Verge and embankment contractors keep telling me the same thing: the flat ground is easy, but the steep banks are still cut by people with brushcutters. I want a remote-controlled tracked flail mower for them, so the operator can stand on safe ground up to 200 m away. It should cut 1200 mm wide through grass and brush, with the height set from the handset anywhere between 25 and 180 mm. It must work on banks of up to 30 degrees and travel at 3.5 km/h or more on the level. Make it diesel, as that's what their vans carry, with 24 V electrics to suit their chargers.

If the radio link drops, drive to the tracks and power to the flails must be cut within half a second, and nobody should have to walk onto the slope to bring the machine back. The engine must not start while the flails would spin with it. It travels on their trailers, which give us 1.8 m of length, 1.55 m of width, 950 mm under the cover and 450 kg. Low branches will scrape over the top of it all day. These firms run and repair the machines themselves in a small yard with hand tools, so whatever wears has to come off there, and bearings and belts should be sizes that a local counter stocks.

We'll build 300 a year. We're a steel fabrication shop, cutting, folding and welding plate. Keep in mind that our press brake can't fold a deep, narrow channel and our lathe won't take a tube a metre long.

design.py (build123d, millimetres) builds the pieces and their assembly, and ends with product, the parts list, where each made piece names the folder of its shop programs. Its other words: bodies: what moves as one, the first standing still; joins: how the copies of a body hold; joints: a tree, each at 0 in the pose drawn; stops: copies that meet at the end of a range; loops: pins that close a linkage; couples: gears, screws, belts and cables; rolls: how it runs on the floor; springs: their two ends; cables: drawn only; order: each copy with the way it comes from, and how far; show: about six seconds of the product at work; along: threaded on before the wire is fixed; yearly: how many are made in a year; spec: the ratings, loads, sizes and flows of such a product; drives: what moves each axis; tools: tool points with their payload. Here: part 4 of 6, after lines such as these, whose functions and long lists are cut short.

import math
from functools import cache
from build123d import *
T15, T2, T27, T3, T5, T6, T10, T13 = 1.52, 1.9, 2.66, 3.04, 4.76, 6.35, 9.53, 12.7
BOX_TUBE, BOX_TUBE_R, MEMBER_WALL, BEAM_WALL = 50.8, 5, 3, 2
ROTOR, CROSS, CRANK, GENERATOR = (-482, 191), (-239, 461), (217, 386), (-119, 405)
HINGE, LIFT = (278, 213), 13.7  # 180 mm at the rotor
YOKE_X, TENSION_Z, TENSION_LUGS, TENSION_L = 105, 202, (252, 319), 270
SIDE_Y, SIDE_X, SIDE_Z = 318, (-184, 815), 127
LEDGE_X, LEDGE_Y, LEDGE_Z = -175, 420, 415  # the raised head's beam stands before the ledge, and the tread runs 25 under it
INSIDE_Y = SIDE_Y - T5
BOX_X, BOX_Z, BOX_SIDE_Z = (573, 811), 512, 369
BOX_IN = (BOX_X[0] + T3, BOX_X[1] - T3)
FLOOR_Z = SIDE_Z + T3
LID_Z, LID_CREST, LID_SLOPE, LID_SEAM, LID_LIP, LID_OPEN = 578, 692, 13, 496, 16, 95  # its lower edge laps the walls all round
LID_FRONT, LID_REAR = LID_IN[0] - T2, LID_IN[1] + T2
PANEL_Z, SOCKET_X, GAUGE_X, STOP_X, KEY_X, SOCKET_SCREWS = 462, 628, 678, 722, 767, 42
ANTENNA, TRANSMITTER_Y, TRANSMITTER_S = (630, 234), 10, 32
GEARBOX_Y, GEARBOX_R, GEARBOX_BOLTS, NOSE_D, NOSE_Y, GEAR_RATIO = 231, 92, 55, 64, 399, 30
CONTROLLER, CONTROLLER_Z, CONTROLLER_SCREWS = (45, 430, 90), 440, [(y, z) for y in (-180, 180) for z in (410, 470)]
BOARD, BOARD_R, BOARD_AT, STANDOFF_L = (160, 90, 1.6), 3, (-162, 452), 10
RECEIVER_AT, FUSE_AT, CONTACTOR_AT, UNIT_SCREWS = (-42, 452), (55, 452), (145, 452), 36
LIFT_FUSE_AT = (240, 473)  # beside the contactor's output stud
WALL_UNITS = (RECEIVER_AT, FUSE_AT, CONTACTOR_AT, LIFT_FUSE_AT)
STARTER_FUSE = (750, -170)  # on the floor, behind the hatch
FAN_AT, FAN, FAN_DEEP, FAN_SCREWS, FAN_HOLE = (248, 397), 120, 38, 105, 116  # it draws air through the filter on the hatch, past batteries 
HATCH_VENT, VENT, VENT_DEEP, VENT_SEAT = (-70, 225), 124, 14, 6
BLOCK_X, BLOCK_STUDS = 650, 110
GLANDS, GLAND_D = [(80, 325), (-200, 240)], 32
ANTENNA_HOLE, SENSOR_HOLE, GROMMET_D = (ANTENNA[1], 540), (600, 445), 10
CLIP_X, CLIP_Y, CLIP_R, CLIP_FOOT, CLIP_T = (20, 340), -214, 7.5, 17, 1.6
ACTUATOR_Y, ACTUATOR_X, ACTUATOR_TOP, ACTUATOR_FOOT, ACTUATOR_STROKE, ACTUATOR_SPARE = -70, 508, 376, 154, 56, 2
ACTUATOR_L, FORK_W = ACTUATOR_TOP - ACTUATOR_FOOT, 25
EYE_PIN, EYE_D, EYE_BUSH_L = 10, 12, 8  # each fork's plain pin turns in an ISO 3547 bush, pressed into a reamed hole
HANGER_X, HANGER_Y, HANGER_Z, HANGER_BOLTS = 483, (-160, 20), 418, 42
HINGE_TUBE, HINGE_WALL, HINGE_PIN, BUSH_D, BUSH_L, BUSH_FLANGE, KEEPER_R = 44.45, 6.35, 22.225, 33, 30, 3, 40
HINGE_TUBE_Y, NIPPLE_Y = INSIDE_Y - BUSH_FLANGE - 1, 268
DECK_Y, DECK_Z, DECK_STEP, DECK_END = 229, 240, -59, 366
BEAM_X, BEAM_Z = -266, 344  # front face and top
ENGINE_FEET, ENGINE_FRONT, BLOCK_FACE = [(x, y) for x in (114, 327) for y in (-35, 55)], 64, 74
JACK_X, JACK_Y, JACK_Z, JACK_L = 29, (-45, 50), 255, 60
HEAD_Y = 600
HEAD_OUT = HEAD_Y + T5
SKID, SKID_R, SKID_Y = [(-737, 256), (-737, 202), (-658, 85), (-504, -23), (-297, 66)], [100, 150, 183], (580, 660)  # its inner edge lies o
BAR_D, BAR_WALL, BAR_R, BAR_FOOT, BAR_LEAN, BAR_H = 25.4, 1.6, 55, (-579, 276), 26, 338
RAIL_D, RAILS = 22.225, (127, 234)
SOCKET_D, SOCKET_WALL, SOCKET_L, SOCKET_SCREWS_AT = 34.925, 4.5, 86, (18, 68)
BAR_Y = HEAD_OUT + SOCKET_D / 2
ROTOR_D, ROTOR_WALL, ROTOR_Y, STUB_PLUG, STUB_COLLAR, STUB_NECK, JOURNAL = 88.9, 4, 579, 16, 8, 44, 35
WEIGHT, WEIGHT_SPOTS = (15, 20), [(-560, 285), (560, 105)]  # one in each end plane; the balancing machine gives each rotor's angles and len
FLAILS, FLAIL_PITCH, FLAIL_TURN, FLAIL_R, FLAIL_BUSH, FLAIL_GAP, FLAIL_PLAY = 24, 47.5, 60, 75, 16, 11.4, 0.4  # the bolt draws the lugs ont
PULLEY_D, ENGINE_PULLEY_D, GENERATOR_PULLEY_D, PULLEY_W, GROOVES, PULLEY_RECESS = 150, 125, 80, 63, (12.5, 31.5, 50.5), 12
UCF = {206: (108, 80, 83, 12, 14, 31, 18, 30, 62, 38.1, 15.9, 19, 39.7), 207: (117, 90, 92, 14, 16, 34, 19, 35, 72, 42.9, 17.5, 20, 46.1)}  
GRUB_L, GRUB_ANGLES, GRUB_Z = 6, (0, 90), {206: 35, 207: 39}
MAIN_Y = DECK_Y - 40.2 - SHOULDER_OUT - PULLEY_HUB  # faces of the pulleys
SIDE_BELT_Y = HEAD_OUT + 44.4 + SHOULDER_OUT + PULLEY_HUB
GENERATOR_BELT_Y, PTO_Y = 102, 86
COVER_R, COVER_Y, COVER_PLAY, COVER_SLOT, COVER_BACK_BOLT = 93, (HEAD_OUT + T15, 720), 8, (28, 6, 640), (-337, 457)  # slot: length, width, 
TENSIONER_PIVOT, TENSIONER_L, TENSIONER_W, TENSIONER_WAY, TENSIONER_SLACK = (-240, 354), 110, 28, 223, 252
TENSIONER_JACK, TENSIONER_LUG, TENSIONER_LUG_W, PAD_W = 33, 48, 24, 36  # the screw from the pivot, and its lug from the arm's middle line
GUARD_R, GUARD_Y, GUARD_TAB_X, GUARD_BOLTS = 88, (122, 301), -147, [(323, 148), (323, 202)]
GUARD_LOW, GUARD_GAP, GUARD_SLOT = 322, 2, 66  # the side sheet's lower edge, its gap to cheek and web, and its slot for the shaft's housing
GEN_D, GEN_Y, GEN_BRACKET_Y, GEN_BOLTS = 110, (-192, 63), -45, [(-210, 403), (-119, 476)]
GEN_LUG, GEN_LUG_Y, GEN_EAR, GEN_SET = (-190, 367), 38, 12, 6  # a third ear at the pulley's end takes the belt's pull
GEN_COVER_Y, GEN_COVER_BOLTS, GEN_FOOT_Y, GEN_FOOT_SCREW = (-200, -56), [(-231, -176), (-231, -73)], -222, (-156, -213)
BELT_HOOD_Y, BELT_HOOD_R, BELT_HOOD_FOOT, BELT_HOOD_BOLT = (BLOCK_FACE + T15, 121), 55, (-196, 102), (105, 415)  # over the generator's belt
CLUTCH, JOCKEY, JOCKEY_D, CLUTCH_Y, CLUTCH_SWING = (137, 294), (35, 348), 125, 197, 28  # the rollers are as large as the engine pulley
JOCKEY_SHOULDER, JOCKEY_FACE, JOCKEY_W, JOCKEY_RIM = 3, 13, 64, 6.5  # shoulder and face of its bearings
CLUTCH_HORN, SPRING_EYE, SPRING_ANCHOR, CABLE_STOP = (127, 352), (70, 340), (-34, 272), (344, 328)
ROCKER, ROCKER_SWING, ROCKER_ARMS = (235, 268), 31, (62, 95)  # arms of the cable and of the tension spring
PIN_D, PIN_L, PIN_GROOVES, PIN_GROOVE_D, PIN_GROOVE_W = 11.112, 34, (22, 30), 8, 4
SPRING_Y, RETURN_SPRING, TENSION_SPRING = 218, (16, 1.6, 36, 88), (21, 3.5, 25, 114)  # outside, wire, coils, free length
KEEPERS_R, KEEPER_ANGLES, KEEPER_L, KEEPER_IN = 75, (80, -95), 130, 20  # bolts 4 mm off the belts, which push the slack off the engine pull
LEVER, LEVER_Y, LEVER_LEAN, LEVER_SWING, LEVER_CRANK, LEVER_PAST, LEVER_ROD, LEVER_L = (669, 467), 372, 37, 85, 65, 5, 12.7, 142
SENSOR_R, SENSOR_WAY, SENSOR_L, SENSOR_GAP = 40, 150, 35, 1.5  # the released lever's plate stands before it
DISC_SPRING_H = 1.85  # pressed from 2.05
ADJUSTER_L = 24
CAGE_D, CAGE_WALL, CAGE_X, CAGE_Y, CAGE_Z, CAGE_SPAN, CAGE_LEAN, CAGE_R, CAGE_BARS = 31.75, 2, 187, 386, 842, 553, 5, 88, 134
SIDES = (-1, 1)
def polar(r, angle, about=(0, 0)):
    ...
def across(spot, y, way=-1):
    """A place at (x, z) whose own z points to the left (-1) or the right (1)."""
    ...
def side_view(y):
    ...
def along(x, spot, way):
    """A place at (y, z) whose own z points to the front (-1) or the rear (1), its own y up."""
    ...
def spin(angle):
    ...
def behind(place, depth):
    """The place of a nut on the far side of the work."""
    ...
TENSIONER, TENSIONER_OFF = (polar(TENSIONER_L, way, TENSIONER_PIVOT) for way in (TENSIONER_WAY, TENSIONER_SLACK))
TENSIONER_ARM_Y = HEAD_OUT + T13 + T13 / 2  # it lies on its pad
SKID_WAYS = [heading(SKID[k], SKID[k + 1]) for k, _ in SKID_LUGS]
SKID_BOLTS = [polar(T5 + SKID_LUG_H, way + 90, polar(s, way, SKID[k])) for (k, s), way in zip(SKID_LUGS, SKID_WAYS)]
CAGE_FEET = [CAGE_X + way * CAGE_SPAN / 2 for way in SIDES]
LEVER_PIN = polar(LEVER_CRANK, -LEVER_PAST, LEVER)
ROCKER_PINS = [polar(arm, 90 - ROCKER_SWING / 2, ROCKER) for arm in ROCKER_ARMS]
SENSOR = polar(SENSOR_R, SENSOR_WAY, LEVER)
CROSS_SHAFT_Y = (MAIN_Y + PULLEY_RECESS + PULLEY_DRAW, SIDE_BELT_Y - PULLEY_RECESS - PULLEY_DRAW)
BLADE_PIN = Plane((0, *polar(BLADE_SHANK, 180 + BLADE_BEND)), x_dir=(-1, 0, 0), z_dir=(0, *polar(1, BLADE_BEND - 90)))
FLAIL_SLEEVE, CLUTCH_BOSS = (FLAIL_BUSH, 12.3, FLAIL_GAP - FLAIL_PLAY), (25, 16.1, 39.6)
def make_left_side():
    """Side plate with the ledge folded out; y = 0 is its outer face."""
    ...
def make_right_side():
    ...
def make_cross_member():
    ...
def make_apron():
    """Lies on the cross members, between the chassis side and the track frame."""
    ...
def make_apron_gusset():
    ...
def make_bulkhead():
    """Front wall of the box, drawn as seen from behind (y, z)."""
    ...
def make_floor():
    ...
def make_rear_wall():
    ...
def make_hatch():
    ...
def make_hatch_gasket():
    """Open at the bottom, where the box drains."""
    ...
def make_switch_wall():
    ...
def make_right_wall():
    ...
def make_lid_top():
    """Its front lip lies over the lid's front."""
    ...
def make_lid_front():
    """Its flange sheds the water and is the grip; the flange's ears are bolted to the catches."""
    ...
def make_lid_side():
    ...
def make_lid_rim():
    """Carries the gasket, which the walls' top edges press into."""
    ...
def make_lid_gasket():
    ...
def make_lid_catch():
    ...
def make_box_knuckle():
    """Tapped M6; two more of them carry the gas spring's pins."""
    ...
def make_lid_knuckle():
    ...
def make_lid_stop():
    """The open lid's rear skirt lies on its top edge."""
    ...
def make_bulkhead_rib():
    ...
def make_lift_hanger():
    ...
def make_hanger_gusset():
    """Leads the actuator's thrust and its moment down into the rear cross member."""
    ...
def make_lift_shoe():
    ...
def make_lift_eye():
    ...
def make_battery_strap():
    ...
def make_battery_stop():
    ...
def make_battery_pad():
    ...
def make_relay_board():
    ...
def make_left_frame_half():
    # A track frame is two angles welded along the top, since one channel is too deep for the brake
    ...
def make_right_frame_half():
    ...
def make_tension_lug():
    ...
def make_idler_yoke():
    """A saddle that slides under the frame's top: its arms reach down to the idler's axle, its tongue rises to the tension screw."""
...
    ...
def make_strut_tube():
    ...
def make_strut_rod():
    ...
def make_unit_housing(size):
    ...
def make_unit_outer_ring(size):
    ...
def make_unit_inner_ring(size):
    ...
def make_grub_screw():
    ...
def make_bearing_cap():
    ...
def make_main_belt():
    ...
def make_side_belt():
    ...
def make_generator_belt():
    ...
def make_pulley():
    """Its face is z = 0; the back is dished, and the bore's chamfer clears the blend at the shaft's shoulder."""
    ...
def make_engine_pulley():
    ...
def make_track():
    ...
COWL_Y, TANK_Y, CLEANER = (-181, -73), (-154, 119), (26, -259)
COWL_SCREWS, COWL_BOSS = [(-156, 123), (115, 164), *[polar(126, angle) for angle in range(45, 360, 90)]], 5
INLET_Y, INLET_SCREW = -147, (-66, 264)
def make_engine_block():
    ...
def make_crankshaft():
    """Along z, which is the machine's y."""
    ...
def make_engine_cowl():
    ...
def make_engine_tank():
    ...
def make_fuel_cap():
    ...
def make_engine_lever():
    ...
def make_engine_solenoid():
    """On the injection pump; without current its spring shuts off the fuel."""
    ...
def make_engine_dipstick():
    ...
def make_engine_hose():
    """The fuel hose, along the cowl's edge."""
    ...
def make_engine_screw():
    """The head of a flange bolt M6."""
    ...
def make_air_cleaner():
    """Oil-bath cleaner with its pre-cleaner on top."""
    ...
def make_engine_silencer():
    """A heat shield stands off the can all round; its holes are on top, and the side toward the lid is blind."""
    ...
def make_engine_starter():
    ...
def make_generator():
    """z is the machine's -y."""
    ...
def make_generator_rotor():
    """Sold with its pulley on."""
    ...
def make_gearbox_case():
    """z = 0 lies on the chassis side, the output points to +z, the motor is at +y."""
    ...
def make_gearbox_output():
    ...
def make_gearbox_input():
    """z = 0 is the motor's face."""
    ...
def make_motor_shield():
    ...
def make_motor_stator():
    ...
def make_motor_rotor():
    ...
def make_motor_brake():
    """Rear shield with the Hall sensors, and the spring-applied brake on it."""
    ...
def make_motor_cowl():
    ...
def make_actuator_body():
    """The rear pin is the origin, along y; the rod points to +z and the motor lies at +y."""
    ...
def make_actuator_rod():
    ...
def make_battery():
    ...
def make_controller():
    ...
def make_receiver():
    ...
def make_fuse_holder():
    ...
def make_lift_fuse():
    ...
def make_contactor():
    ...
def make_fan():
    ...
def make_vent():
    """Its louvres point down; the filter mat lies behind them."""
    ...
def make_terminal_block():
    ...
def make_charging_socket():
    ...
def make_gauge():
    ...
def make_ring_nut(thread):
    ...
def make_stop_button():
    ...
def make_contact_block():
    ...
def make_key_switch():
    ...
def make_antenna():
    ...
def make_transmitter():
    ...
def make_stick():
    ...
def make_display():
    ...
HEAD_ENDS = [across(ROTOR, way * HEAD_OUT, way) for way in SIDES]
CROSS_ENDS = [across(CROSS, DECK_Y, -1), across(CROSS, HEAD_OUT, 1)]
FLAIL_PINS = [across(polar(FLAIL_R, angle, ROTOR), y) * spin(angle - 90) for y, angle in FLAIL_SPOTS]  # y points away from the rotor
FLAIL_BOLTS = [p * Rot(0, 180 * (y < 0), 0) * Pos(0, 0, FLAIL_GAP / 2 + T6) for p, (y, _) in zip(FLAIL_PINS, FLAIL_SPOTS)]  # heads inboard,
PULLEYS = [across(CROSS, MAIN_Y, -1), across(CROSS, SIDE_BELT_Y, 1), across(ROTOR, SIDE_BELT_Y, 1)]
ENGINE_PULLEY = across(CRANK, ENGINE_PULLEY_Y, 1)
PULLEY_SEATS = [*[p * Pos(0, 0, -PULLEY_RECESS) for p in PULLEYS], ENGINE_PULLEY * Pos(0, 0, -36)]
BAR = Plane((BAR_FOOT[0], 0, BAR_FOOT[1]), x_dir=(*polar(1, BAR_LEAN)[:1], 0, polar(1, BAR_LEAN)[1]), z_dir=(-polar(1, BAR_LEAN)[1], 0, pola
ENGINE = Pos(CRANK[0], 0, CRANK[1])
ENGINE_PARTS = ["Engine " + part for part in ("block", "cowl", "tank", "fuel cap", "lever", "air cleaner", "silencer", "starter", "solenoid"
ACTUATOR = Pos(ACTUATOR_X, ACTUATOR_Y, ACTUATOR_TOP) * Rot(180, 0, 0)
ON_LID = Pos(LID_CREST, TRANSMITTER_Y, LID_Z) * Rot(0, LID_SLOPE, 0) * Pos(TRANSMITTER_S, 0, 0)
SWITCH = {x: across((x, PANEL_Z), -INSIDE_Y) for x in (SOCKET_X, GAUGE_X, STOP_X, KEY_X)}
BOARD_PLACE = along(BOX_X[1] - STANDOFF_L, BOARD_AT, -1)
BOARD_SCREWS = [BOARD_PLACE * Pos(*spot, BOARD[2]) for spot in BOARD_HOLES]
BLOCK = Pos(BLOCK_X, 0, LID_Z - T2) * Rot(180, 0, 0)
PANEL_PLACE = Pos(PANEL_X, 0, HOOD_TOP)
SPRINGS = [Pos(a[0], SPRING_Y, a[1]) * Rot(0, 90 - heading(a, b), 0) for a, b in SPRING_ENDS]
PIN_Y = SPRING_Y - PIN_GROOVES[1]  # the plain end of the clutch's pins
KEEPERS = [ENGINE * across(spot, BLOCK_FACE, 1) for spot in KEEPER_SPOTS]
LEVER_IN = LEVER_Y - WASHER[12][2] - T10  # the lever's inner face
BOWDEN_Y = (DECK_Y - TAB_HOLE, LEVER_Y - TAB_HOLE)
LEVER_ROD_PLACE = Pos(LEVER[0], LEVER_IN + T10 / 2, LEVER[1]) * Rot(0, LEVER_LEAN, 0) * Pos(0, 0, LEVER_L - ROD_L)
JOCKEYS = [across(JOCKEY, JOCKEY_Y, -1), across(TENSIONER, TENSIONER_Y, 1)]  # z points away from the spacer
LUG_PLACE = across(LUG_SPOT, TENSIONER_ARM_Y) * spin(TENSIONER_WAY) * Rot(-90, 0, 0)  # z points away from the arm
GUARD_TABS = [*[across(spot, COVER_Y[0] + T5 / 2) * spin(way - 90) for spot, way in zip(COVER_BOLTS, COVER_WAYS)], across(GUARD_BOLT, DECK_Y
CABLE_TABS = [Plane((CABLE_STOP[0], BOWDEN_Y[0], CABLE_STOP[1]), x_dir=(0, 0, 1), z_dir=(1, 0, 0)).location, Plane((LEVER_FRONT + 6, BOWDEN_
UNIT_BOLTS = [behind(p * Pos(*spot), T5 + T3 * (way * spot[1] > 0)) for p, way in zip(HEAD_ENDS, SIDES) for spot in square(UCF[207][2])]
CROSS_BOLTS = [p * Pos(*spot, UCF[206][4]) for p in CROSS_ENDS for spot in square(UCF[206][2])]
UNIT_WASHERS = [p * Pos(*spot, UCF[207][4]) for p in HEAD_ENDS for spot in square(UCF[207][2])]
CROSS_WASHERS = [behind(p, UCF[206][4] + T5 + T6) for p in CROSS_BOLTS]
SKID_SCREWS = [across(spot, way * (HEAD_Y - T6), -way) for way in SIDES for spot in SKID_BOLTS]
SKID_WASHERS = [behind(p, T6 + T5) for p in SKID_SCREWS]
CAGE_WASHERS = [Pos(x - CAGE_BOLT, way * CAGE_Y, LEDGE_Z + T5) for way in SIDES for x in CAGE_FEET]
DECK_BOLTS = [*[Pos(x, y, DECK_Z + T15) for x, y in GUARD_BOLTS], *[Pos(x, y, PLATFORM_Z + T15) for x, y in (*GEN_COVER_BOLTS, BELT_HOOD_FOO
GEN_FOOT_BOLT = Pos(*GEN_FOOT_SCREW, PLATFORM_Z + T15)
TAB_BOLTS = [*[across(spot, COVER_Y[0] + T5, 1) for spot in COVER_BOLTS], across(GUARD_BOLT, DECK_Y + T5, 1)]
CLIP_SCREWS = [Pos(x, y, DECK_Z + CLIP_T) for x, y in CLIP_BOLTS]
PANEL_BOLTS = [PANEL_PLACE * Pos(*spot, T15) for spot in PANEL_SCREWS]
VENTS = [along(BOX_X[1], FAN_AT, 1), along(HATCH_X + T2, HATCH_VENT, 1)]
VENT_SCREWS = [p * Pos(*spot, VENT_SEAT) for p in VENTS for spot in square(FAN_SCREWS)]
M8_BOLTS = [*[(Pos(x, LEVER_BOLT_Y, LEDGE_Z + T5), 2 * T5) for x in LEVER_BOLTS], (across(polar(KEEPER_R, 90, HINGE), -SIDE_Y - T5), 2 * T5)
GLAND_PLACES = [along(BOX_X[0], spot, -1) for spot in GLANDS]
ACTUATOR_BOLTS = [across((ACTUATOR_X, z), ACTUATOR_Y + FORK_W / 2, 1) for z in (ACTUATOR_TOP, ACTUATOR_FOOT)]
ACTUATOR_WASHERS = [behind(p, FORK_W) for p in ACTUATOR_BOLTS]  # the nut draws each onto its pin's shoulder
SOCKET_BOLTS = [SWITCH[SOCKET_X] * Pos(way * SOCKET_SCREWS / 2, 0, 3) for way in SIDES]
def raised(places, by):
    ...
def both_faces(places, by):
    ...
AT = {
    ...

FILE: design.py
    "Motor controller": [along(BOX_IN[0], (0, CONTROLLER_Z), 1)],
    "Controller screw": [along(BOX_X[0], spot, -1) for spot in CONTROLLER_SCREWS],
    "Relay board": [BOARD_PLACE],
    "Standoff": raised(BOARD_SCREWS, -BOARD[2] - STANDOFF_L),
    "Board screw": BOARD_SCREWS,
    "Receiver": [along(BOX_IN[1], RECEIVER_AT, -1)],
    "Fuse holder": [along(BOX_IN[1], FUSE_AT, -1), Pos(*STARTER_FUSE, FLOOR_Z)],
    "Lift fuse": [along(BOX_IN[1], LIFT_FUSE_AT, -1)],
    "Contactor": [along(BOX_IN[1], CONTACTOR_AT, -1)],
    "Unit screw": [*[along(BOX_X[1], (y + way * UNIT_SCREWS / 2, z), 1) for y, z in WALL_UNITS for way in SIDES],
                   *[behind(Pos(*STARTER_FUSE, FLOOR_Z) * Pos(way * UNIT_SCREWS / 2, 0), T3) for way in SIDES]],
    "Fan": [along(BOX_IN[1], FAN_AT, -1)],
    "Vent": VENTS,
    "Vent screw": VENT_SCREWS,
    "Grommet": [along(LID_FRONT, ANTENNA_HOLE, -1), across(SENSOR_HOLE, INSIDE_Y, 1)],
    "Cable gland": GLAND_PLACES,
    "Gland nut": [behind(p, T3) for p in GLAND_PLACES],
    "Cable clip": [Pos(x, CLIP_Y, DECK_Z) for x in CLIP_X],
    "Clip bolt": CLIP_SCREWS,
    "Terminal block": [BLOCK],
    "Weld stud": [BLOCK * Pos(0, way * BLOCK_STUDS / 2) for way in SIDES],
    "Small nut": [*[BLOCK * Pos(0, way * BLOCK_STUDS / 2, 5) for way in SIDES], *[behind(p, 3 + T2) for p in SOCKET_BOLTS], *[behind(p, VENT_SEAT + T2) for p in VENT_SCREWS[4:]]],
    "Charging socket": [SWITCH[SOCKET_X]],
    "Socket screw": SOCKET_BOLTS,
    "Power display": [SWITCH[GAUGE_X]],
    "Display nut": [behind(SWITCH[GAUGE_X], T2)],
    "Stop button": [SWITCH[STOP_X]],
    "Key switch": [SWITCH[KEY_X]],
    "Switch nut": [behind(SWITCH[x], T2) for x in (STOP_X, KEY_X)],
    "Stop contacts": [SWITCH[STOP_X]],
    "Key contacts": [SWITCH[KEY_X]],
    "Antenna": [Pos(*ANTENNA, LID_Z)],
    "Antenna magnet": [Pos(*ANTENNA, LID_Z)],
    "Transmitter": [ON_LID],
    "Transmitter stick": [ON_LID * Pos(-6, way * 44, 34) for way in SIDES],
    "Transmitter display": [ON_LID],
    # Swing frame and lift
    "Deck": [side_view(0)],
    "Left cheek": [side_view(-DECK_Y - T5 / 2)],
    "Right cheek": [side_view(DECK_Y + T5 / 2)],
    "Lift arm": [side_view(ACTUATOR_Y)],
    "Hinge tube": [across(HINGE, 0) * spin(180)],
    "Hinge bush": [across(HINGE, way * HINGE_TUBE_Y, way) for way in SIDES],
    "Grease nipple": [Pos(HINGE[0], way * NIPPLE_Y, HINGE[1] - HINGE_TUBE / 2) * Rot(180, 0, 0) for way in SIDES],
    "Hinge pin": [across(HINGE, 0)],
    "Keeper": [across(HINGE, -SIDE_Y - T5 / 2)],
    "Jack lug": [along(JACK_X, (y, JACK_Z), 1) for y in JACK_Y],
    "Jack bolt": [*[along(ENGINE_FRONT - JACK_L, (y, JACK_Z), -1) for y in JACK_Y], LUG_PLACE * Pos(0, 0, TENSIONER_W / 2 + JACK_L - TENSIONER_LUG)],
    "Jack nut": [*[along(JACK_X - T13 / 2, (y, JACK_Z), -1) for y in JACK_Y], LUG_PLACE * Pos(0, 0, T13 / 2)],
    "Generator bracket": [side_view(GEN_BRACKET_Y + T5 / 2)],
    "Generator lug": [side_view(GEN_LUG_Y - T10 / 2)],
    "Pivot pad": [*[across(spot, DECK_Y + T5 + T13 / 2) for spot in (CLUTCH, ROCKER)], across(TENSIONER_PIVOT, HEAD_OUT + T13 / 2)],
    "Tab": CABLE_TABS,
    "Lift shoe": [Pos(ACTUATOR_X, ACTUATOR_Y, HANGER_Z - T10 - T13 / 2)],
    "Lift eye": [across((ACTUATOR_X, ACTUATOR_TOP), ACTUATOR_Y)],
    "Shoe bolt": [Pos(ACTUATOR_X, ACTUATOR_Y + way * HANGER_BOLTS, HANGER_Z) for way in SIDES],
    "Actuator body": [ACTUATOR],
    "Actuator rod": [ACTUATOR],
    "Actuator bolt": ACTUATOR_BOLTS,
    "Actuator washer": ACTUATOR_WASHERS,
    "Eye bush": raised(ACTUATOR_BOLTS, -(FORK_W + EYE_BUSH_L) / 2),
    # Flail head
    "Hood": [side_view(0)],
    "Hood front": [side_view(0)],
    "Left end plate": [side_view(-HEAD_Y - T5 / 2)],
    "Right end plate": [side_view(HEAD_Y + T5 / 2)],
    "Head beam": [across((BEAM_X + BOX_TUBE / 2, BEAM_Z - BOX_TUBE / 2), 0)],
    "Slot cover": [across(ROTOR, way * (HEAD_Y - T3 / 2)) for way in SIDES],
    "Skid": [side_view(way * sum(SKID_Y) / 2) for way in SIDES],
    "Skid lug": [across(spot, side * (HEAD_Y - T6 / 2)) * spin(way) for side in SIDES for spot, way in zip(SKID_BOLTS, SKID_WAYS)],
    "Skid bolt": SKID_SCREWS,
    "Skid washer": SKID_WASHERS,
    "Panel frame": [PANEL_PLACE],
    "Panel tray": raised([PANEL_PLACE], T15),
    "Panel screw": PANEL_BOLTS,
    "Bar socket": [BAR * Pos(0, way * BAR_Y, SOCKET_L / 2) for way in SIDES],
    "Push hoop": [BAR * Rot(0, 90, 0) * spin(90)],
    "Push rail": [BAR * Pos(0, 0, s) * Rot(0, 90, 0) * Rot(90, 0, 0) for s in RAILS],
    "Bar bolt": [BAR * Pos(BAR_D / 2 + 25, way * BAR_Y, s) * Rot(0, 90, 0) for way in SIDES for s in SOCKET_SCREWS_AT],
    "Bar nut": [BAR * Pos(SOCKET_D / 2, way * BAR_Y, s) * Rot(0, 90, 0) for way in SIDES for s in SOCKET_SCREWS_AT],
    # Rotor
    "Rotor tube": [across(ROTOR, 0)],

    "Free stub": [across(ROTOR, -ROTOR_Y, -1)],
    "Drive stub": [across(ROTOR, ROTOR_Y, 1)],
    "Balance weight": [across(ROTOR, y) * spin(angle) * Pos((ROTOR_D + T5) / 2, 0) * Rot(0, 90, 0) * spin(90) for y, angle in WEIGHT_SPOTS],
    "Flail lug": [p * Pos(0, 0, way * (FLAIL_GAP + T6) / 2) for p in FLAIL_PINS for way in SIDES],
    "Flail bush": raised(FLAIL_PINS, -FLAIL_SLEEVE[2] / 2),
    "Blade": [p * Rot(0, turn, 0) * Pos(0, 0, 0.05) * BLADE_PIN.location.inverse() for p in FLAIL_PINS for turn in (0, 180)],
    "Flail bolt": FLAIL_BOLTS,
    "Rotor bearing housing": [p * spin(90 + 90 * way) for p, way in zip(HEAD_ENDS, SIDES)],
    "Rotor bearing outer": HEAD_ENDS,
    "Rotor bearing inner": HEAD_ENDS,
    "Bearing cap": HEAD_ENDS[:1],
    "Rotor bearing bolt": UNIT_BOLTS,
    "Rotor bearing washer": UNIT_WASHERS,
    "Lock nut M12": [*[behind(p, FLAIL_GAP + 2 * T6) for p in FLAIL_BOLTS], *raised(UNIT_WASHERS, WASHER[12][2]), JOCKEYS[0] * Pos(0, 0, JOCKEY_FACE), across(LEVER, LEVER_Y + T5, 1)],
    # Belt drives
    "Housing tube": [across(CROSS, (DECK_Y + T5 + HEAD_Y) / 2)],
    "Housing flange": [across(CROSS, DECK_Y + T5 + T6 / 2), across(CROSS, HEAD_Y - T6 / 2)],
    "Cross bearing housing": [p * spin(90 + 90 * way) for p, way in zip(CROSS_ENDS, SIDES)],
    "Cross bearing outer": CROSS_ENDS,
    "Cross bearing inner": CROSS_ENDS,
    "Cross bearing bolt": CROSS_BOLTS,
    "Cross bearing washer": CROSS_WASHERS,
    "Grub screw": [p * spin(angle) * Pos(UCF[size][7] / 2 + GRUB_L, 0, GRUB_Z[size]) * Rot(0, 90, 0) for size, ends in ((207, HEAD_ENDS), (206, CROSS_ENDS)) for p in ends for angle in GRUB_ANGLES],
    "Lock nut M10": [*raised(SKID_WASHERS, WASHER[10][2]), *raised(CROSS_WASHERS, WASHER[10][2]), *[behind(p, 2 * T5) for p in CAGE_WASHERS]],
    "Cross shaft": [across(CROSS, CROSS_SHAFT_Y[0], 1)],
    "Pulley": PULLEYS,
    "Engine pulley": [ENGINE_PULLEY],
    "Pulley washer": PULLEY_SEATS,
    "Pulley bolt": raised(PULLEY_SEATS, 3),
    "Main belt": [side_view(MAIN_Y + y) for y in GROOVES],
    "Side belt": [side_view(SIDE_BELT_Y - y) for y in GROOVES],
    "Generator belt": [side_view(GENERATOR_BELT_Y)],
    "Cover band": [side_view(sum(COVER_Y) / 2)],
    "Cover face": [side_view(COVER_Y[1] + T15 / 2)],
    "Cover back": [side_view(HEAD_OUT + T15 / 2)],
    "Guard band": [side_view(sum(GUARD_Y) / 2)],
    "Guard side": [Pos()],
    "Guard web": [side_view(GUARD_Y[1] + GUARD_GAP + T3 / 2)],
    "Generator band": [side_view(sum(GEN_COVER_Y) / 2)],
    "Generator face": [Pos()],
    "Generator cover bolt": [GEN_FOOT_BOLT],
    "Belt hood": [side_view(sum(BELT_HOOD_Y) / 2)],
    "Belt hood side": [side_view(BLOCK_FACE + T15 / 2)],
    "Guard tab": GUARD_TABS,
    "Guard bolt": [*DECK_BOLTS, across(BELT_HOOD_BOLT, BELT_HOOD_Y[0], 1)],
    "Cover bolt": TAB_BOLTS,
    "Generator": [across(GENERATOR, 0)],
    "Generator rotor": [across(GENERATOR, 0)],
    "Generator bolt": [across(spot, GEN_BRACKET_Y) for spot in GEN_BOLTS],
    "Lug bolt": [across(GEN_LUG, GEN_LUG_Y - T10)],
    # Engine
    **{name: [ENGINE] for name in ENGINE_PARTS[:-1]},
    "Engine screw": [*[ENGINE * across(spot, COWL_Y[0] - COWL_BOSS) for spot in COWL_SCREWS], ENGINE * across(INLET_SCREW, INLET_Y)],
    "Crankshaft": [across(CRANK, 0, 1)],
    "Engine bolt": [behind(Pos(x, y, DECK_Z), T5) for x, y in ENGINE_FEET],
    # Clutch, and the side belts' tensioner
    "Clutch arm": [side_view(CLUTCH_Y)],
    "Rocker": [side_view(CLUTCH_Y)],
    "Clutch boss": [across(spot, DECK_Y - 0.2) for spot in (CLUTCH, ROCKER)],
    "Clutch pivot": [across(spot, DECK_Y - 40) for spot in (CLUTCH, ROCKER)],
    "Jockey roller": JOCKEYS,
    "Jockey bearing outer": both_faces(JOCKEYS, JOCKEY_SHOULDER),
    "Jockey bearing inner": both_faces(JOCKEYS, JOCKEY_SHOULDER),
    "Jockey sleeve": raised(JOCKEYS, -JOCKEY_SHOULDER),
    "Jockey spacer": [behind(p, JOCKEY_FACE) for p in JOCKEYS],
    "Jockey bolt": [across(JOCKEY, CLUTCH_Y + T6 / 2, 1)],
    "Tensioner bolt": raised(JOCKEYS[1:], JOCKEY_FACE),
    "Tensioner post": [across(TENSIONER, TENSIONER_ARM_Y + T13 / 2, 1)],
    "Tensioner arm": [across(TENSIONER_PIVOT, TENSIONER_ARM_Y) * spin(TENSIONER_WAY)],
    "Tensioner pivot": [across(TENSIONER_PIVOT, TENSIONER_ARM_Y + T13 / 2, 1)],
    "Tensioner lug": [LUG_PLACE],
    "Cable pin": [*[across(spot, PIN_Y, 1) for spot in (CLUTCH_HORN, SPRING_EYE)], across(SPRING_ANCHOR, SPRING_Y + PIN_GROOVES[0]), across(LEVER_PIN, BOWDEN_Y[1] + PIN_GROOVES[1]), *[across(spot, PIN_Y, 1) for spot in ROCKER_PINS]],
    "Clutch spring": SPRINGS[:1],
    "Tension spring": SPRINGS[1:],
    "Belt keeper": raised(KEEPERS, KEEPER_L - KEEPER_IN),
    "Keeper nut": KEEPERS,
    "Cable adjuster": [CABLE_TABS[0] * Pos(0, 0, ADJUSTER_L / 2), behind(CABLE_TABS[1], ADJUSTER_L / 2)],
    "Adjuster nut": both_faces(CABLE_TABS, T5 / 2),
    "Lever bracket": [Pos()],
    "Lever plate": [across(LEVER, LEVER_IN + T10 / 2)],
    "Lever rod": [LEVER_ROD_PLACE],
    "Lever knob": raised([LEVER_ROD_PLACE], ROD_L),
    "Washer M12": [across(LEVER, LEVER_Y)],
    "Lever spring": [across(LEVER, LEVER_IN)],
    "Lever bolt": [across(LEVER, LEVER_IN - DISC_SPRING_H)],
    "Lever switch": [across(SENSOR, LEVER_IN + T10 + SENSOR_GAP, 1)],
    "Lever switch nut": [across(SENSOR, LEVER_Y + T5, 1)],
    "Bolt M8": [p for p, _ in M8_BOLTS],
    "Lock nut M8": [*[behind(*bolt) for bolt in M8_BOLTS], *raised(ACTUATOR_WASHERS, WASHER[8][2])],
    # Cage
    "Cage hoop": [across((CAGE_X, LEDGE_Z + T5), way * CAGE_Y) for way in SIDES],
    "Cage bar": [across((CAGE_X + way * CAGE_BARS, CAGE_Z), 0) for way in SIDES],
    "Cage foot": [Pos(x, way * CAGE_Y, LEDGE_Z) for way in SIDES for x in CAGE_FEET],
    "Washer M10": CAGE_WASHERS,
    "Cage bolt": raised(CAGE_WASHERS, WASHER[10][2]),
}


def copies(name, piece):
    return [place * piece for place in AT[name]]


if __name__ == "__main__":
    assembly = Compound(children=[
        *copies("Left side", make_left_side()),  # Left side
        *copies("Right side", make_right_side()),  # Right side
        *copies("Cross member", make_cross_member()),  # Cross member
        *copies("Apron", make_apron()),  # Apron
        *copies("Apron gusset", make_apron_gusset()),  # Apron gusset
        *copies("Bulkhead", make_bulkhead()),  # Bulkhead
        *copies("Floor", make_floor()),  # Floor
        *copies("Rear wall", make_rear_wall()),  # Rear wall
        *copies("Switch wall", make_switch_wall()),  # Switch wall
        *copies("Right wall", make_right_wall()),  # Right wall
        *copies("Bulkhead rib", make_bulkhead_rib()),  # Bulkhead rib
        *copies("Lift hanger", make_lift_hanger()),  # Lift hanger
        *copies("Hanger gusset", make_hanger_gusset()),  # Hanger gusset
        *copies("Lid stop", make_lid_stop()),  # Lid stop
        *copies("Lid catch", make_lid_catch()),  # Lid catch
        *copies("Box knuckle", make_box_knuckle()),  # Box knuckle
        *copies("Hatch", make_hatch()),  # Hatch
        *copies("Hatch gasket", make_hatch_gasket()),  # Hatch gasket
        *copies("Hatch bolt", make_flange_bolt(6, 16)),  # Hatch bolt
        *copies("Lid top", make_lid_top()),  # Lid top
        *copies("Lid front", make_lid_front()),  # Lid front
        *copies("Lid side", make_lid_side()),  # Lid side
        *copies("Lid rim", make_lid_rim()),  # Lid rim
        *copies("Lid gasket", make_lid_gasket()),  # Lid gasket
        *copies("Lid knuckle", make_lid_knuckle()),  # Lid knuckle
        *copies("Lid pin", make_shoulder_screw(8, 25, 6)),  # Lid pin
        *copies("Lid bolt", make_flange_bolt(6, 12)),  # Lid bolt
        *copies("Strut tube", make_strut_tube()),  # Strut tube
        *copies("Strut rod", make_strut_rod()),  # Strut rod
        *copies("Strut pin", make_shoulder_screw(8, 12, 6)),  # Strut pin
        *copies("Weld nut M6", make_weld_nut(6)),  # Weld nut M6
        *copies("Weld nut M8", make_weld_nut(8)),  # Weld nut M8
        *copies("Left frame half", make_left_frame_half()),  # Left frame half
        *copies("Right frame half", make_right_frame_half()),  # Right frame half
        *copies("Tension lug", make_tension_lug()),  # Tension lug
        *copies("Idler yoke", make_idler_yoke()),  # Idler yoke
        *copies("Tension screw", make_stud(16, TENSION_L)),  # Tension screw
        *copies("Tension nut", make_nut(16)),  # Tension nut
        *copies("Idler", make_idler()),  # Idler
        *copies("Track roller", make_track_roller()),  # Track roller
        *copies("Wheel bearing outer", make_ring(28.7, 47, 14)),  # Wheel bearing outer
        *copies("Wheel bearing inner", make_ring(20, 28.6, 14)),  # Wheel bearing inner
        *copies("Wheel sleeve", make_wheel_sleeve()),  # Wheel sleeve
        *copies("Idler spacer", make_idler_spacer()),  # Idler spacer
        *copies("Roller spacer", make_roller_spacer()),  # Roller spacer
        *copies("Axle bolt", make_bolt(20, 120)),  # Axle bolt
        *copies("Axle nut", make_lock_nut(20)),  # Axle nut
        *copies("Sprocket hub", make_sprocket_hub()),  # Sprocket hub
        *copies("Sprocket", make_sprocket()),  # Sprocket
        *copies("Sprocket bolt", make_bolt(10, 25)),  # Sprocket bolt
        *copies("Hub washer", make_ring(*WASHER[20])),  # Hub washer
        *copies("Hub nut", make_lock_nut(20)),  # Hub nut
        *copies("Track", make_track()),  # Track
        *copies("Gearbox case", make_gearbox_case()),  # Gearbox case
        *copies("Gearbox output", make_gearbox_output()),  # Gearbox output
        *copies("Gearbox input", make_gearbox_input()),  # Gearbox input
        *copies("Gearbox bolt", make_flange_bolt(10, 25)),  # Gearbox bolt
        *copies("Motor shield", make_motor_shield()),  # Motor shield
        *copies("Motor stator", make_motor_stator()),  # Motor stator
        *copies("Motor rotor", make_motor_rotor()),  # Motor rotor
        *copies("Motor brake", make_motor_brake()),  # Motor brake
        *copies("Motor cowl", make_motor_cowl()),  # Motor cowl
        *copies("Motor screw", make_cap_screw(8, 25)),  # Motor screw
        *copies("Key", make_key()),  # Key
        *copies("Battery", make_battery()),  # Battery
        *copies("Battery stop", make_battery_stop()),  # Battery stop
        *copies("Battery pad", make_battery_pad()),  # Battery pad
        *copies("Foam tape", make_foam_tape()),  # Foam tape
        *copies("Battery strap", make_battery_strap()),  # Battery strap
        *copies("Strap bolt", make_flange_bolt(6, 12)),  # Strap bolt
        *copies("Motor controller", make_controller()),  # Motor controller
        *copies("Controller screw", make_pan_screw(5, 10)),  # Controller screw
        *copies("Relay board", make_relay_board()),  # Relay board
        *copies("Standoff", make_ring(3, 4.2, STANDOFF_L)),  # Standoff
        *copies("Board screw", make_pan_screw(3, 6)),  # Board screw
        *copies("Receiver", make_receiver()),  # Receiver
        *copies("Fuse holder", make_fuse_holder()),  # Fuse holder
        *copies("Lift fuse", make_lift_fuse()),  # Lift fuse
        *copies("Contactor", make_contactor()),  # Contactor
        *copies("Unit screw", make_pan_screw(4, 10)),  # Unit screw
        *copies("Fan", make_fan()),  # Fan
        *copies("Vent", make_vent()),  # Vent
        *copies("Vent screw", make_pan_screw(4, 16)),  # Vent screw
        *copies("Grommet", make_grommet()),  # Grommet
        *copies("Cable gland", make_cable_gland()),  # Cable gland
        *copies("Gland nut", make_gland_nut()),  # Gland nut
        *copies("Cable clip", make_cable_clip()),  # Cable clip
        *copies("Clip bolt", make_flange_bolt(6, 12)),  # Clip bolt
        *copies("Terminal block", make_terminal_block()),  # Terminal block
        *copies("Weld stud", make_weld_stud()),  # Weld stud
        *copies("Small nut", make_lock_nut(4)),  # Small nut
        *copies("Charging socket", make_charging_socket()),  # Charging socket
        *copies("Socket screw", make_pan_screw(4, 12)),  # Socket screw
        *copies("Power display", make_gauge()),  # Power display
        *copies("Display nut", make_ring_nut(28)),  # Display nut
        *copies("Stop button", make_stop_button()),  # Stop button
        *copies("Key switch", make_key_switch()),  # Key switch
        *copies("Switch nut", make_ring_nut(22)),  # Switch nut
        *copies("Stop contacts", make_contact_block()),  # Stop contacts
        *copies("Key contacts", make_contact_block()),  # Key contacts
        *copies("Antenna", make_antenna()),  # Antenna
        *copies("Antenna magnet", make_ring(20, 60, 4)),  # Antenna magnet
        *copies("Transmitter", make_transmitter()),  # Transmitter
        *copies("Transmitter stick", make_stick()),  # Transmitter stick
        *copies("Transmitter display", make_display()),  # Transmitter display
        *copies("Deck", make_deck()),  # Deck
        *copies("Left cheek", make_left_cheek()),  # Left cheek
        *copies("Right cheek", make_right_cheek()),  # Right cheek
        *copies("Lift arm", make_lift_arm()),  # Lift arm
        *copies("Hinge tube", make_hinge_tube()),  # Hinge tube
        *copies("Hinge bush", make_hinge_bush()),  # Hinge bush
        *copies("Grease nipple", make_nipple()),  # Grease nipple
        *copies("Hinge pin", make_hinge_pin()),  # Hinge pin
        *copies("Keeper", make_keeper()),  # Keeper
        *copies("Jack lug", make_jack_lug()),  # Jack lug
        *copies("Jack bolt", make_bolt(10, JACK_L)),  # Jack bolt
        *copies("Jack nut", make_nut(10)),  # Jack nut
        *copies("Generator bracket", make_generator_bracket()),  # Generator bracket
        *copies("Generator lug", make_generator_lug()),  # Generator lug
        *copies("Pivot pad", make_pivot_pad()),  # Pivot pad
        *copies("Tab", make_tab()),  # Tab
        *copies("Lift shoe", make_lift_shoe()),  # Lift shoe
        *copies("Lift eye", make_lift_eye()),  # Lift eye
        *copies("Shoe bolt", make_flange_bolt(10, 25)),  # Shoe bolt
        *copies("Actuator body", make_actuator_body()),  # Actuator body
        *copies("Actuator rod", make_actuator_rod()),  # Actuator rod
        *copies("Actuator bolt", make_shoulder_screw(EYE_PIN, FORK_W, 8)),  # Actuator bolt
        *copies("Actuator washer", make_ring(*WASHER[8])),  # Actuator washer
        *copies("Eye bush", make_ring(EYE_PIN + 0.04, EYE_D + 0.04, EYE_BUSH_L)),  # Eye bush
        *copies("Hood", make_hood()),  # Hood
        *copies("Hood front", make_hood_front()),  # Hood front
        *copies("Left end plate", make_left_end_plate()),  # Left end plate
        *copies("Right end plate", make_right_end_plate()),  # Right end plate
        *copies("Head beam", make_head_beam()),  # Head beam
        *copies("Slot cover", make_slot_cover()),  # Slot cover
        *copies("Skid", make_skid()),  # Skid
        *copies("Skid lug", make_skid_lug()),  # Skid lug
        *copies("Skid bolt", make_bolt(10, 40)),  # Skid bolt
        *copies("Skid washer", make_ring(*WASHER[10])),  # Skid washer
        *copies("Panel frame", make_panel_frame()),  # Panel frame
        *copies("Panel tray", make_panel_tray()),  # Panel tray
        *copies("Panel screw", make_cap_screw(6, 12)),  # Panel screw
        *copies("Bar socket", make_bar_socket()),  # Bar socket
        *copies("Push hoop", make_push_hoop()),  # Push hoop
        *copies("Push rail", make_push_rail()),  # Push rail
        *copies("Bar bolt", make_bolt(8, 25)),  # Bar bolt
        *copies("Bar nut", make_nut(8)),  # Bar nut
        *copies("Rotor tube", make_rotor_tube()),  # Rotor tube
        *copies("Free stub", make_free_stub()),  # Free stub
        *copies("Drive stub", make_drive_stub()),  # Drive stub
        *copies("Balance weight", make_balance_weight()),  # Balance weight
        *copies("Flail lug", make_flail_lug()),  # Flail lug
        *copies("Flail bush", make_flail_bush()),  # Flail bush
        *copies("Blade", make_blade()),  # Blade
        *copies("Flail bolt", make_bolt(12, 40)),  # Flail bolt
        *copies("Rotor bearing housing", make_unit_housing(207)),  # Rotor bearing housing
        *copies("Rotor bearing outer", make_unit_outer_ring(207)),  # Rotor bearing outer
        *copies("Rotor bearing inner", make_unit_inner_ring(207)),  # Rotor bearing inner
        *copies("Bearing cap", make_bearing_cap()),  # Bearing cap
        *copies("Rotor bearing bolt", make_bolt(12, 45)),  # Rotor bearing bolt
        *copies("Rotor bearing washer", make_ring(*WASHER[12])),  # Rotor bearing washer
        *copies("Lock nut M12", make_lock_nut(12)),  # Lock nut M12
        *copies("Housing tube", make_housing_tube()),  # Housing tube
        *copies("Housing flange", make_housing_flange()),  # Housing flange
        *copies("Cross bearing housing", make_unit_housing(206)),  # Cross bearing housing
        *copies("Cross bearing outer", make_unit_outer_ring(206)),  # Cross bearing outer
        *copies("Cross bearing inner", make_unit_inner_ring(206)),  # Cross bearing inner
        *copies("Cross bearing bolt", make_bolt(10, 40)),  # Cross bearing bolt
        *copies("Cross bearing washer", make_ring(*WASHER[10])),  # Cross bearing washer
        *copies("Grub screw", make_grub_screw()),  # Grub screw
        *copies("Lock nut M10", make_lock_nut(10)),  # Lock nut M10
        *copies("Cross shaft", make_cross_shaft()),  # Cross shaft
        *copies("Pulley", make_pulley()),  # Pulley
        *copies("Engine pulley", make_engine_pulley()),  # Engine pulley
        *copies("Pulley washer", make_ring(10.5, 40, 3)),  # Pulley washer
        *copies("Pulley bolt", make_flange_bolt(10, 25)),  # Pulley bolt
        *copies("Main belt", make_main_belt()),  # Main belt
        *copies("Side belt", make_side_belt()),  # Side belt
        *copies("Generator belt", make_generator_belt()),  # Generator belt
        *copies("Cover band", make_cover_band()),  # Cover band
        *copies("Cover face", make_cover_face()),  # Cover face
        *copies("Cover back", make_cover_back()),  # Cover back
        *copies("Guard band", make_guard_band()),  # Guard band
        *copies("Guard side", make_guard_side()),  # Guard side
        *copies("Guard web", make_guard_web()),  # Guard web
        *copies("Generator band", make_generator_band()),  # Generator band
        *copies("Generator face", make_generator_face()),  # Generator face
        *copies("Generator cover bolt", make_flange_bolt(6, 12)),  # Generator cover bolt
        *copies("Belt hood", make_belt_hood()),  # Belt hood
        *copies("Belt hood side", make_belt_hood_side()),  # Belt hood side
        *copies("Guard tab", make_tab()),  # Guard tab
        *copies("Guard bolt", make_flange_bolt(8, 16)),  # Guard bolt
        *copies("Cover bolt", make_flange_bolt(8, 20)),  # Cover bolt
        *copies("Generator", make_generator()),  # Generator
        *copies("Generator rotor", make_generator_rotor()),  # Generator rotor
        *copies("Generator bolt", make_flange_bolt(8, 16)),  # Generator bolt
        *copies("Lug bolt", make_flange_bolt(8, 20)),  # Lug bolt
        *copies("Engine block", make_engine_block()),  # Engine block
        *copies("Engine cowl", make_engine_cowl()),  # Engine cowl
        *copies("Engine tank", make_engine_tank()),  # Engine tank
        *copies("Engine fuel cap", make_fuel_cap()),  # Engine fuel cap
        *copies("Engine lever", make_engine_lever()),  # Engine lever
        *copies("Engine air cleaner", make_air_cleaner()),  # Engine air cleaner
        *copies("Engine silencer", make_engine_silencer()),  # Engine silencer
        *copies("Engine starter", make_engine_starter()),  # Engine starter
        *copies("Engine solenoid", make_engine_solenoid()),  # Engine solenoid
        *copies("Engine dipstick", make_engine_dipstick()),  # Engine dipstick
        *copies("Engine hose", make_engine_hose()),  # Engine hose
        *copies("Engine screw", make_engine_screw()),  # Engine screw
        *copies("Crankshaft", make_crankshaft()),  # Crankshaft
        *copies("Engine bolt", make_flange_bolt(10, 25)),  # Engine bolt
        *copies("Clutch arm", make_clutch_arm()),  # Clutch arm
        *copies("Rocker", make_rocker()),  # Rocker
        *copies("Clutch boss", make_clutch_boss()),  # Clutch boss
        *copies("Clutch pivot", make_shoulder_screw(16, 40, 12)),  # Clutch pivot
        *copies("Jockey roller", make_jockey_roller()),  # Jockey roller
        *copies("Jockey bearing outer", make_ring(18.5, 32, 10)),  # Jockey bearing outer
        *copies("Jockey bearing inner", make_ring(12, 18.4, 10)),  # Jockey bearing inner
        *copies("Jockey sleeve", make_jockey_sleeve()),  # Jockey sleeve
        *copies("Jockey spacer", make_jockey_spacer()),  # Jockey spacer
        *copies("Jockey bolt", make_bolt(12, 80)),  # Jockey bolt
        *copies("Tensioner bolt", make_bolt(12, 80)),  # Tensioner bolt
        *copies("Tensioner post", make_tensioner_post()),  # Tensioner post
        *copies("Tensioner arm", make_tensioner_arm()),  # Tensioner arm
        *copies("Tensioner pivot", make_flange_bolt(12, 30)),  # Tensioner pivot
        *copies("Tensioner lug", make_tensioner_lug()),  # Tensioner lug
        *copies("Cable pin", make_cable_pin()),  # Cable pin
        *copies("Clutch spring", make_clutch_spring()),  # Clutch spring
        *copies("Tension spring", make_tension_spring()),  # Tension spring
        *copies("Belt keeper", make_bolt(8, KEEPER_L)),  # Belt keeper
        *copies("Keeper nut", make_thin_nut(8)),  # Keeper nut
        *copies("Cable adjuster", make_cable_adjuster()),  # Cable adjuster
        *copies("Adjuster nut", make_thin_nut(8)),  # Adjuster nut
        *copies("Lever bracket", make_lever_bracket()),  # Lever bracket
        *copies("Lever plate", make_lever_plate()),  # Lever plate
        *copies("Lever rod", make_lever_rod()),  # Lever rod
        *copies("Lever knob", make_lever_knob()),  # Lever knob
        *copies("Washer M12", make_ring(*WASHER[12])),  # Washer M12
        *copies("Lever spring", make_disc_spring()),  # Lever spring
        *copies("Lever bolt", make_bolt(12, 35)),  # Lever bolt
        *copies("Lever switch", make_lever_switch()),  # Lever switch
        *copies("Lever switch nut", make_thin_nut(12)),  # Lever switch nut
        *copies("Bolt M8", make_bolt(8, 20)),  # Bolt M8
        *copies("Lock nut M8", make_lock_nut(8)),  # Lock nut M8
        *copies("Cage hoop", make_cage_hoop()),  # Cage hoop
        *copies("Cage bar", make_cage_bar()),  # Cage bar
        *copies("Cage foot", make_cage_foot()),  # Cage foot
        *copies("Washer M10", make_ring(*WASHER[10])),  # Washer M10
        *copies("Cage bolt", make_bolt(10, 25)),  # Cage bolt
    ])


# ---------------------------------------------------------------- the product

YELLOW_ZINC = "#c9b060 zinc steel"


def of(name, *numbers):
    """Names of a piece's copies: those with the given numbers, or all."""
    return [f"{name}-{k}" for k in numbers or range(1, len(AT[name]) + 1)]


def every(*names):
    return [copy for name in names for copy in of(name)]


def between(first, last):
    return range(first, last + 1)


def made(material, finish, *names, **more):
    return {name: {"folder": name.lower().replace(" ", "_"), "material": material, "finish": finish, **more} for name in names}


def standard(size, *names, finish=YELLOW_ZINC):
    return {name: {"bought": size, "finish": finish} for name in names}


def bought(name, material, finish, grams, *threads, **more):
    return {"bought": name, "material": material, "finish": finish, "grams": grams, **({"threads": list(threads)} if threads else {}), **more}


def flanged(d, length, *names):
    return {name: bought(f"serrated flange bolt DIN 6921 M{d} x {length}, 8.8", "steel", YELLOW_ZINC, round(0.0052 * d * d * (length + 2.3 * d)), thread(d, (0, 0, 0), (0, 0, -length), True)) for name in names}


def thread(d, start, end, male=False, pitch=None):
    return {"male": male, "d": d, "pitch": pitch or PITCH[d], "from": list(start), "to": list(end)}


def grub_threads(size):
    return [thread(6, (*polar(UCF[size][-1] / 2, angle), GRUB_Z[size]), (*polar(UCF[size][7] / 2, angle), GRUB_Z[size])) for angle in GRUB_ANGLES]


RED, BLACK, ENGINE_RED, STEEL, S355 = "#d81a12 paint", "#22252a paint", "#9c1c2c paint", "mild steel S235", "structural steel S355"
ENGINE_NAME = "air-cooled diesel engine 192F, 498 cc, 8.8 kW at 3600 rpm, 5.5 l tank, 24 V 1.1 kW electric start and no recoil starter, with start relay and a fuel solenoid that stops it when off"
GEARBOX_NAME = f"two-stage gearbox {GEAR_RATIO}:1, 170 N m, offset output shaft 30, double-lip seal"
MOTOR_NAME = "brushless motor 24 V 850 W 3000 rpm with Hall sensors and spring brake"
GENERATOR_NAME = "generator 28 V 2 kW with built-in regulator, plus and minus studs and 80 mm A pulley"
ACTUATOR_NAME = f"electric linear actuator 24 V, 6000 N, 5 mm/s, 6.3 A, stroke {ACTUATOR_STROKE}, self-locking screw, adjustable end switches, solid end stops"
STRUT_NAME = "gas spring with eyes 6/15, stroke 100, length 265, 100 N"

STOP_NAME = "emergency stop button 24 V 10 A, 40 mm mushroom, twist release, with clip-on 2 NC contacts"
KEY_NAME = "key switch 24 V 10 A, off, on and spring-return reset, with dust cap and clip-on contacts"
ANTENNA_NAME = "antenna 2.4 GHz on a magnet base"
TRANSMITTER_NAME = "radio transmitter 2.4 GHz, two sticks and an arming switch, 300 m"
UCF207, UCF206, RACE = "four-bolt flange bearing UCF207, bore 35, with cap bead and M6 grub screws", "four-bolt flange bearing UCF206, bore 30, with cap bead and M6 grub screws", "bearing steel 100Cr6"
BEARING_6204, BEARING_6201 = "sealed ball bearing 6204-2RS, 20 x 47 x 14", "sealed ball bearing 6201-2RS, 12 x 32 x 10"
UNIT_TAPS = [thread(4, (way * UNIT_SCREWS / 2, 0, 0), (way * UNIT_SCREWS / 2, 0, 10)) for way in SIDES]

PIECES = {
    **made(STEEL, RED, "Left side", "Right side", "Cross member", "Apron", "Apron gusset", "Bulkhead", "Floor", "Battery stop", "Rear wall", "Switch wall", "Right wall", "Bulkhead rib", "Lift hanger", "Hanger gusset",
           "Lid stop", "Lid catch", "Box knuckle", "Hatch", "Lid top", "Lid front", "Lid side", "Lid rim", "Lid knuckle",
           "Tension lug", "Deck", "Left cheek", "Right cheek", "Jack lug", "Generator bracket", "Generator lug", "Pivot pad", "Lift shoe",
           "Lift eye", "Hood", "Hood front", "Left end plate", "Right end plate", "Head beam", "Bar socket", "Housing tube", "Housing flange", "Guard web", "Tensioner lug", "Lever bracket"),
    **made(S355, RED, "Left frame half", "Right frame half", "Idler yoke", "Lift arm", "Hinge tube", "Skid", "Skid lug", "Tab"),
    **made(S355, BLACK, "Guard tab", folder="tab"),
    **made(STEEL, BLACK, "Battery strap", "Slot cover", "Panel frame", "Panel tray", "Push hoop", "Push rail", "Cover band", "Cover face", "Cover back", "Guard band", "Guard side", "Generator band", "Generator face", "Belt hood", "Belt hood side", "Cage hoop", "Cage bar"),
    **made(S355, BLACK, "Rotor tube", "Free stub", "Drive stub", "Balance weight", "Flail lug", "Cage foot"),
    **made(STEEL, "zinc steel", "Hinge pin", "Keeper", "Jockey roller", "Tensioner arm", "Tensioner post", "Clutch arm", "Rocker", "Clutch boss", "Lever plate"),
    **made(STEEL, "zinc steel", "Cable pin"),  # the one on the cheek is powder-coated with the swing frame
    **made(S355, "zinc steel", "Wheel sleeve", "Idler spacer", "Roller spacer", "Jockey sleeve", "Jockey spacer", "Lever rod"),
    **made("cast iron", BLACK, "Idler", "Track roller"),
    **made("steel C45", BLACK, "Sprocket"),
    **made("steel C45", "blackened steel", "Sprocket hub", "Cross shaft", "Flail bush"),
    **made("spring steel", BLACK, "Blade"),
    **made("spring steel", "zinc steel", "Clutch spring", "Tension spring"),
    **made("phosphor bronze", "bronze", "Hinge bush"),
    **made("foam", "black foam", "Battery pad", "Hatch gasket"),
    **made("FR4", "green", "Relay board"),
    # Screws with neither serrations nor a lock nut go in with medium thread locker, and so do the pulleys' bolts; no join names it
    **flanged(6, 16, "Hatch bolt"),
    **flanged(6, 12, "Strap bolt", "Lid bolt", "Clip bolt", "Generator cover bolt"),
    **flanged(8, 16, "Guard bolt", "Generator bolt"),
    **flanged(8, 20, "Cover bolt", "Lug bolt"),
    **flanged(10, 25, "Gearbox bolt", "Engine bolt", "Pulley bolt", "Shoe bolt"),
    **flanged(12, 30, "Tensioner pivot"),
    **standard("ISO4017 M8x20", "Bolt M8"),
    **standard("ISO4017 M8x25", "Bar bolt"),
    **standard("ISO4017 M10x25", "Sprocket bolt", "Cage bolt"),
    **standard("ISO4017 M10x40", "Skid bolt", "Cross bearing bolt"),
    **standard(f"ISO4017 M10x{JACK_L}", "Jack bolt"),
    **standard("ISO4017 M12x35", "Lever bolt"),
    **standard("ISO4017 M12x40", "Flail bolt"),
    **standard("ISO4017 M12x45", "Rotor bearing bolt"),
    **standard("ISO4762 M6x12", "Panel screw", finish="blackened steel"),
    **standard("ISO4762 M8x25", "Motor screw", finish="blackened steel"),
    **standard("ISO4026 M6x6", "Grub screw", finish="blackened steel"),
    **standard("ISO7045 M3x6", "Board screw"),
    **standard("ISO7045 M4x10", "Unit screw"),
    **standard("ISO7045 M4x12", "Socket screw"),
    **standard("ISO7045 M4x16", "Vent screw"),
    **standard("ISO7045 M5x10", "Controller screw"),
    **standard(f"ROD M16x{TENSION_L}", "Tension screw"),
    **standard("ISO4032 M8", "Bar nut"),
    **standard("ISO4035 M8", "Adjuster nut", "Keeper nut"),
    **standard("ISO4035 M12x1", "Lever switch nut"),
    **standard("ISO4032 M10", "Jack nut"),
    **standard("ISO4032 M16", "Tension nut"),
    **standard("ISO10511 M4", "Small nut"),
    **standard("ISO7040 M8", "Lock nut M8"),
    **standard("ISO7040 M10", "Lock nut M10"),
    **standard("ISO7040 M12", "Lock nut M12"),
    **standard("ISO7040 M20", "Axle nut"),
    **standard("ISO7040 M20", "Hub nut", finish="blackened steel"),
    **standard("ISO7089 M8", "Actuator washer"),
    **standard("ISO7089 M10", "Washer M10", "Skid washer", "Cross bearing washer"),
    **standard("ISO7089 M12", "Washer M12", "Rotor bearing washer"),
    **standard("ISO7089 M20", "Hub washer", finish="blackened steel"),
    **standard("STANDOFF M3x10", "Standoff"),
    "Wheel bearing outer": bought(BEARING_6204, RACE, "bright steel", 72),
    "Wheel bearing inner": bought(BEARING_6204, RACE, "bright steel", 36),
    "Jockey bearing outer": bought(BEARING_6201, RACE, "bright steel", 26),
    "Jockey bearing inner": bought(BEARING_6201, RACE, "bright steel", 12),
    # Weld nuts are coated with the piece that carries them, some in black
    **{f"Weld nut M{d}": bought(f"square weld nut DIN 928 M{d}, steel", STEEL, RED, grams, thread(d, (0, 0, 0), (0, 0, WELD_NUT[d][1]))) for d, grams in ((6, 2.8), (8, 7.4))},
    # These three clamp their bearings' inner rings through sleeves: the axles at 150 N m, the rollers' bolts at 35
    "Axle bolt": bought("hexagon bolt ISO4014 M20x120, 8.8", "steel", YELLOW_ZINC, 360, thread(20, (0, 0, -74), (0, 0, -120), True)),
    **{name: bought("hexagon bolt ISO4014 M12x80, 8.8", "steel", YELLOW_ZINC, 85, thread(12, (0, 0, -50), (0, 0, -80), True)) for name in ("Jockey bolt", "Tensioner bolt")},
    "Belt keeper": bought(f"hexagon bolt ISO4014 M8x{KEEPER_L}, 8.8", "steel", YELLOW_ZINC, 56, thread(8, (0, 0, 28 - KEEPER_L), (0, 0, -KEEPER_L), True)),
    "Lid pin": bought("shoulder screw ISO7379 8 x 25, M6", "steel", "blackened steel", 17, thread(6, (0, 0, -25), (0, 0, -36), True)),
    "Strut pin": bought("shoulder screw ISO7379 8 x 12, M6", "steel", "blackened steel", 12, thread(6, (0, 0, -12), (0, 0, -23), True)),
    "Actuator bolt": bought(f"shoulder screw ISO7379 {EYE_PIN} x {FORK_W}, M8, 12.9", "steel", "blackened steel", 29, thread(8, (0, 0, -FORK_W), (0, 0, -FORK_W - 13), True)),
    "Eye bush": bought(f"wrapped plain bush ISO 3547, {EYE_PIN} x {EYE_D} x {EYE_BUSH_L}, PTFE on bronze, 11 kN", "phosphor bronze", "bronze", 2),
    "Clutch pivot": bought("shoulder screw ISO7379 16 x 40, M12", "steel", "blackened steel", 112, thread(12, (0, 0, -40), (0, 0, -58), True)),
    "Pulley washer": bought("penny washer M10 x 40", "steel", YELLOW_ZINC, 27),
    "Weld stud": bought("weld stud M4 x 16, ISO 13918 PT, steel 4.8, copper plated", STEEL, "copper plated steel", 1.4, thread(4, (0, 0, 2), (0, 0, 16), True)),
    "Key": bought("parallel key DIN6885 A 8 x 7 x 32, steel C45", "steel C45", "bright steel", 13),
    "Grease nipple": bought("grease nipple DIN 71412 A M6", "steel", "zinc steel", 2, thread(6, (0, 0, 0), (0, 0, -5), True)),
    "Grommet": bought("push-in rubber grommet, hole 10, bore 4, for a 2 mm panel", "rubber", "black rubber", 0.8, flexible=True),
    "Foam tape": bought("self-adhesive closed-cell foam tape 6 x 3, 110 long", "foam", "black foam", 0.3),
    "Cable gland": bought("cable gland M32 x 1.5 with a four-hole seal and blanking pins", "pa6", "black plastic", 30, thread(GLAND_D, (0, 0, 0), (0, 0, -9), True, 1.5)),
    "Gland nut": bought("gland lock nut M32 x 1.5", "pa6", "black plastic", 4, thread(GLAND_D, (0, 0, 0), (0, 0, 5.5), False, 1.5)),
    "Cable clip": bought("rubber-lined P-clip DIN 3016, 10 x 15", "steel", "black rubber", 7),
    "Strut tube": bought(STRUT_NAME, STEEL, BLACK, 74),
    "Strut rod": bought(STRUT_NAME, "steel C35", "chrome", 37),
    "Lever knob": bought("tapered lever knob 27 x 50, M10", "bakelite", "black plastic", 25, thread(10, (0, 0, 0), (0, 0, 26))),
    "Lever spring": bought("disc spring DIN 2093 A, 25 x 12.2 x 1.5, free height 2.05, 1500 N as fitted", "spring steel", "blackened steel", 4.4),
    "Lever switch": bought("inductive proximity switch M12 x 1, 10 to 30 V, PNP normally open 200 mA, range 4, flush, IP67", "brass", "nickel plated brass", 22, thread(12, (0, 0, 0), (0, 0, SENSOR_L - 5), True, 1)),
    "Cable adjuster": bought("Bowden cable adjuster M8", "steel", "zinc steel", 14, thread(8, (0, 0, 0), (0, 0, -ADJUSTER_L), True)),
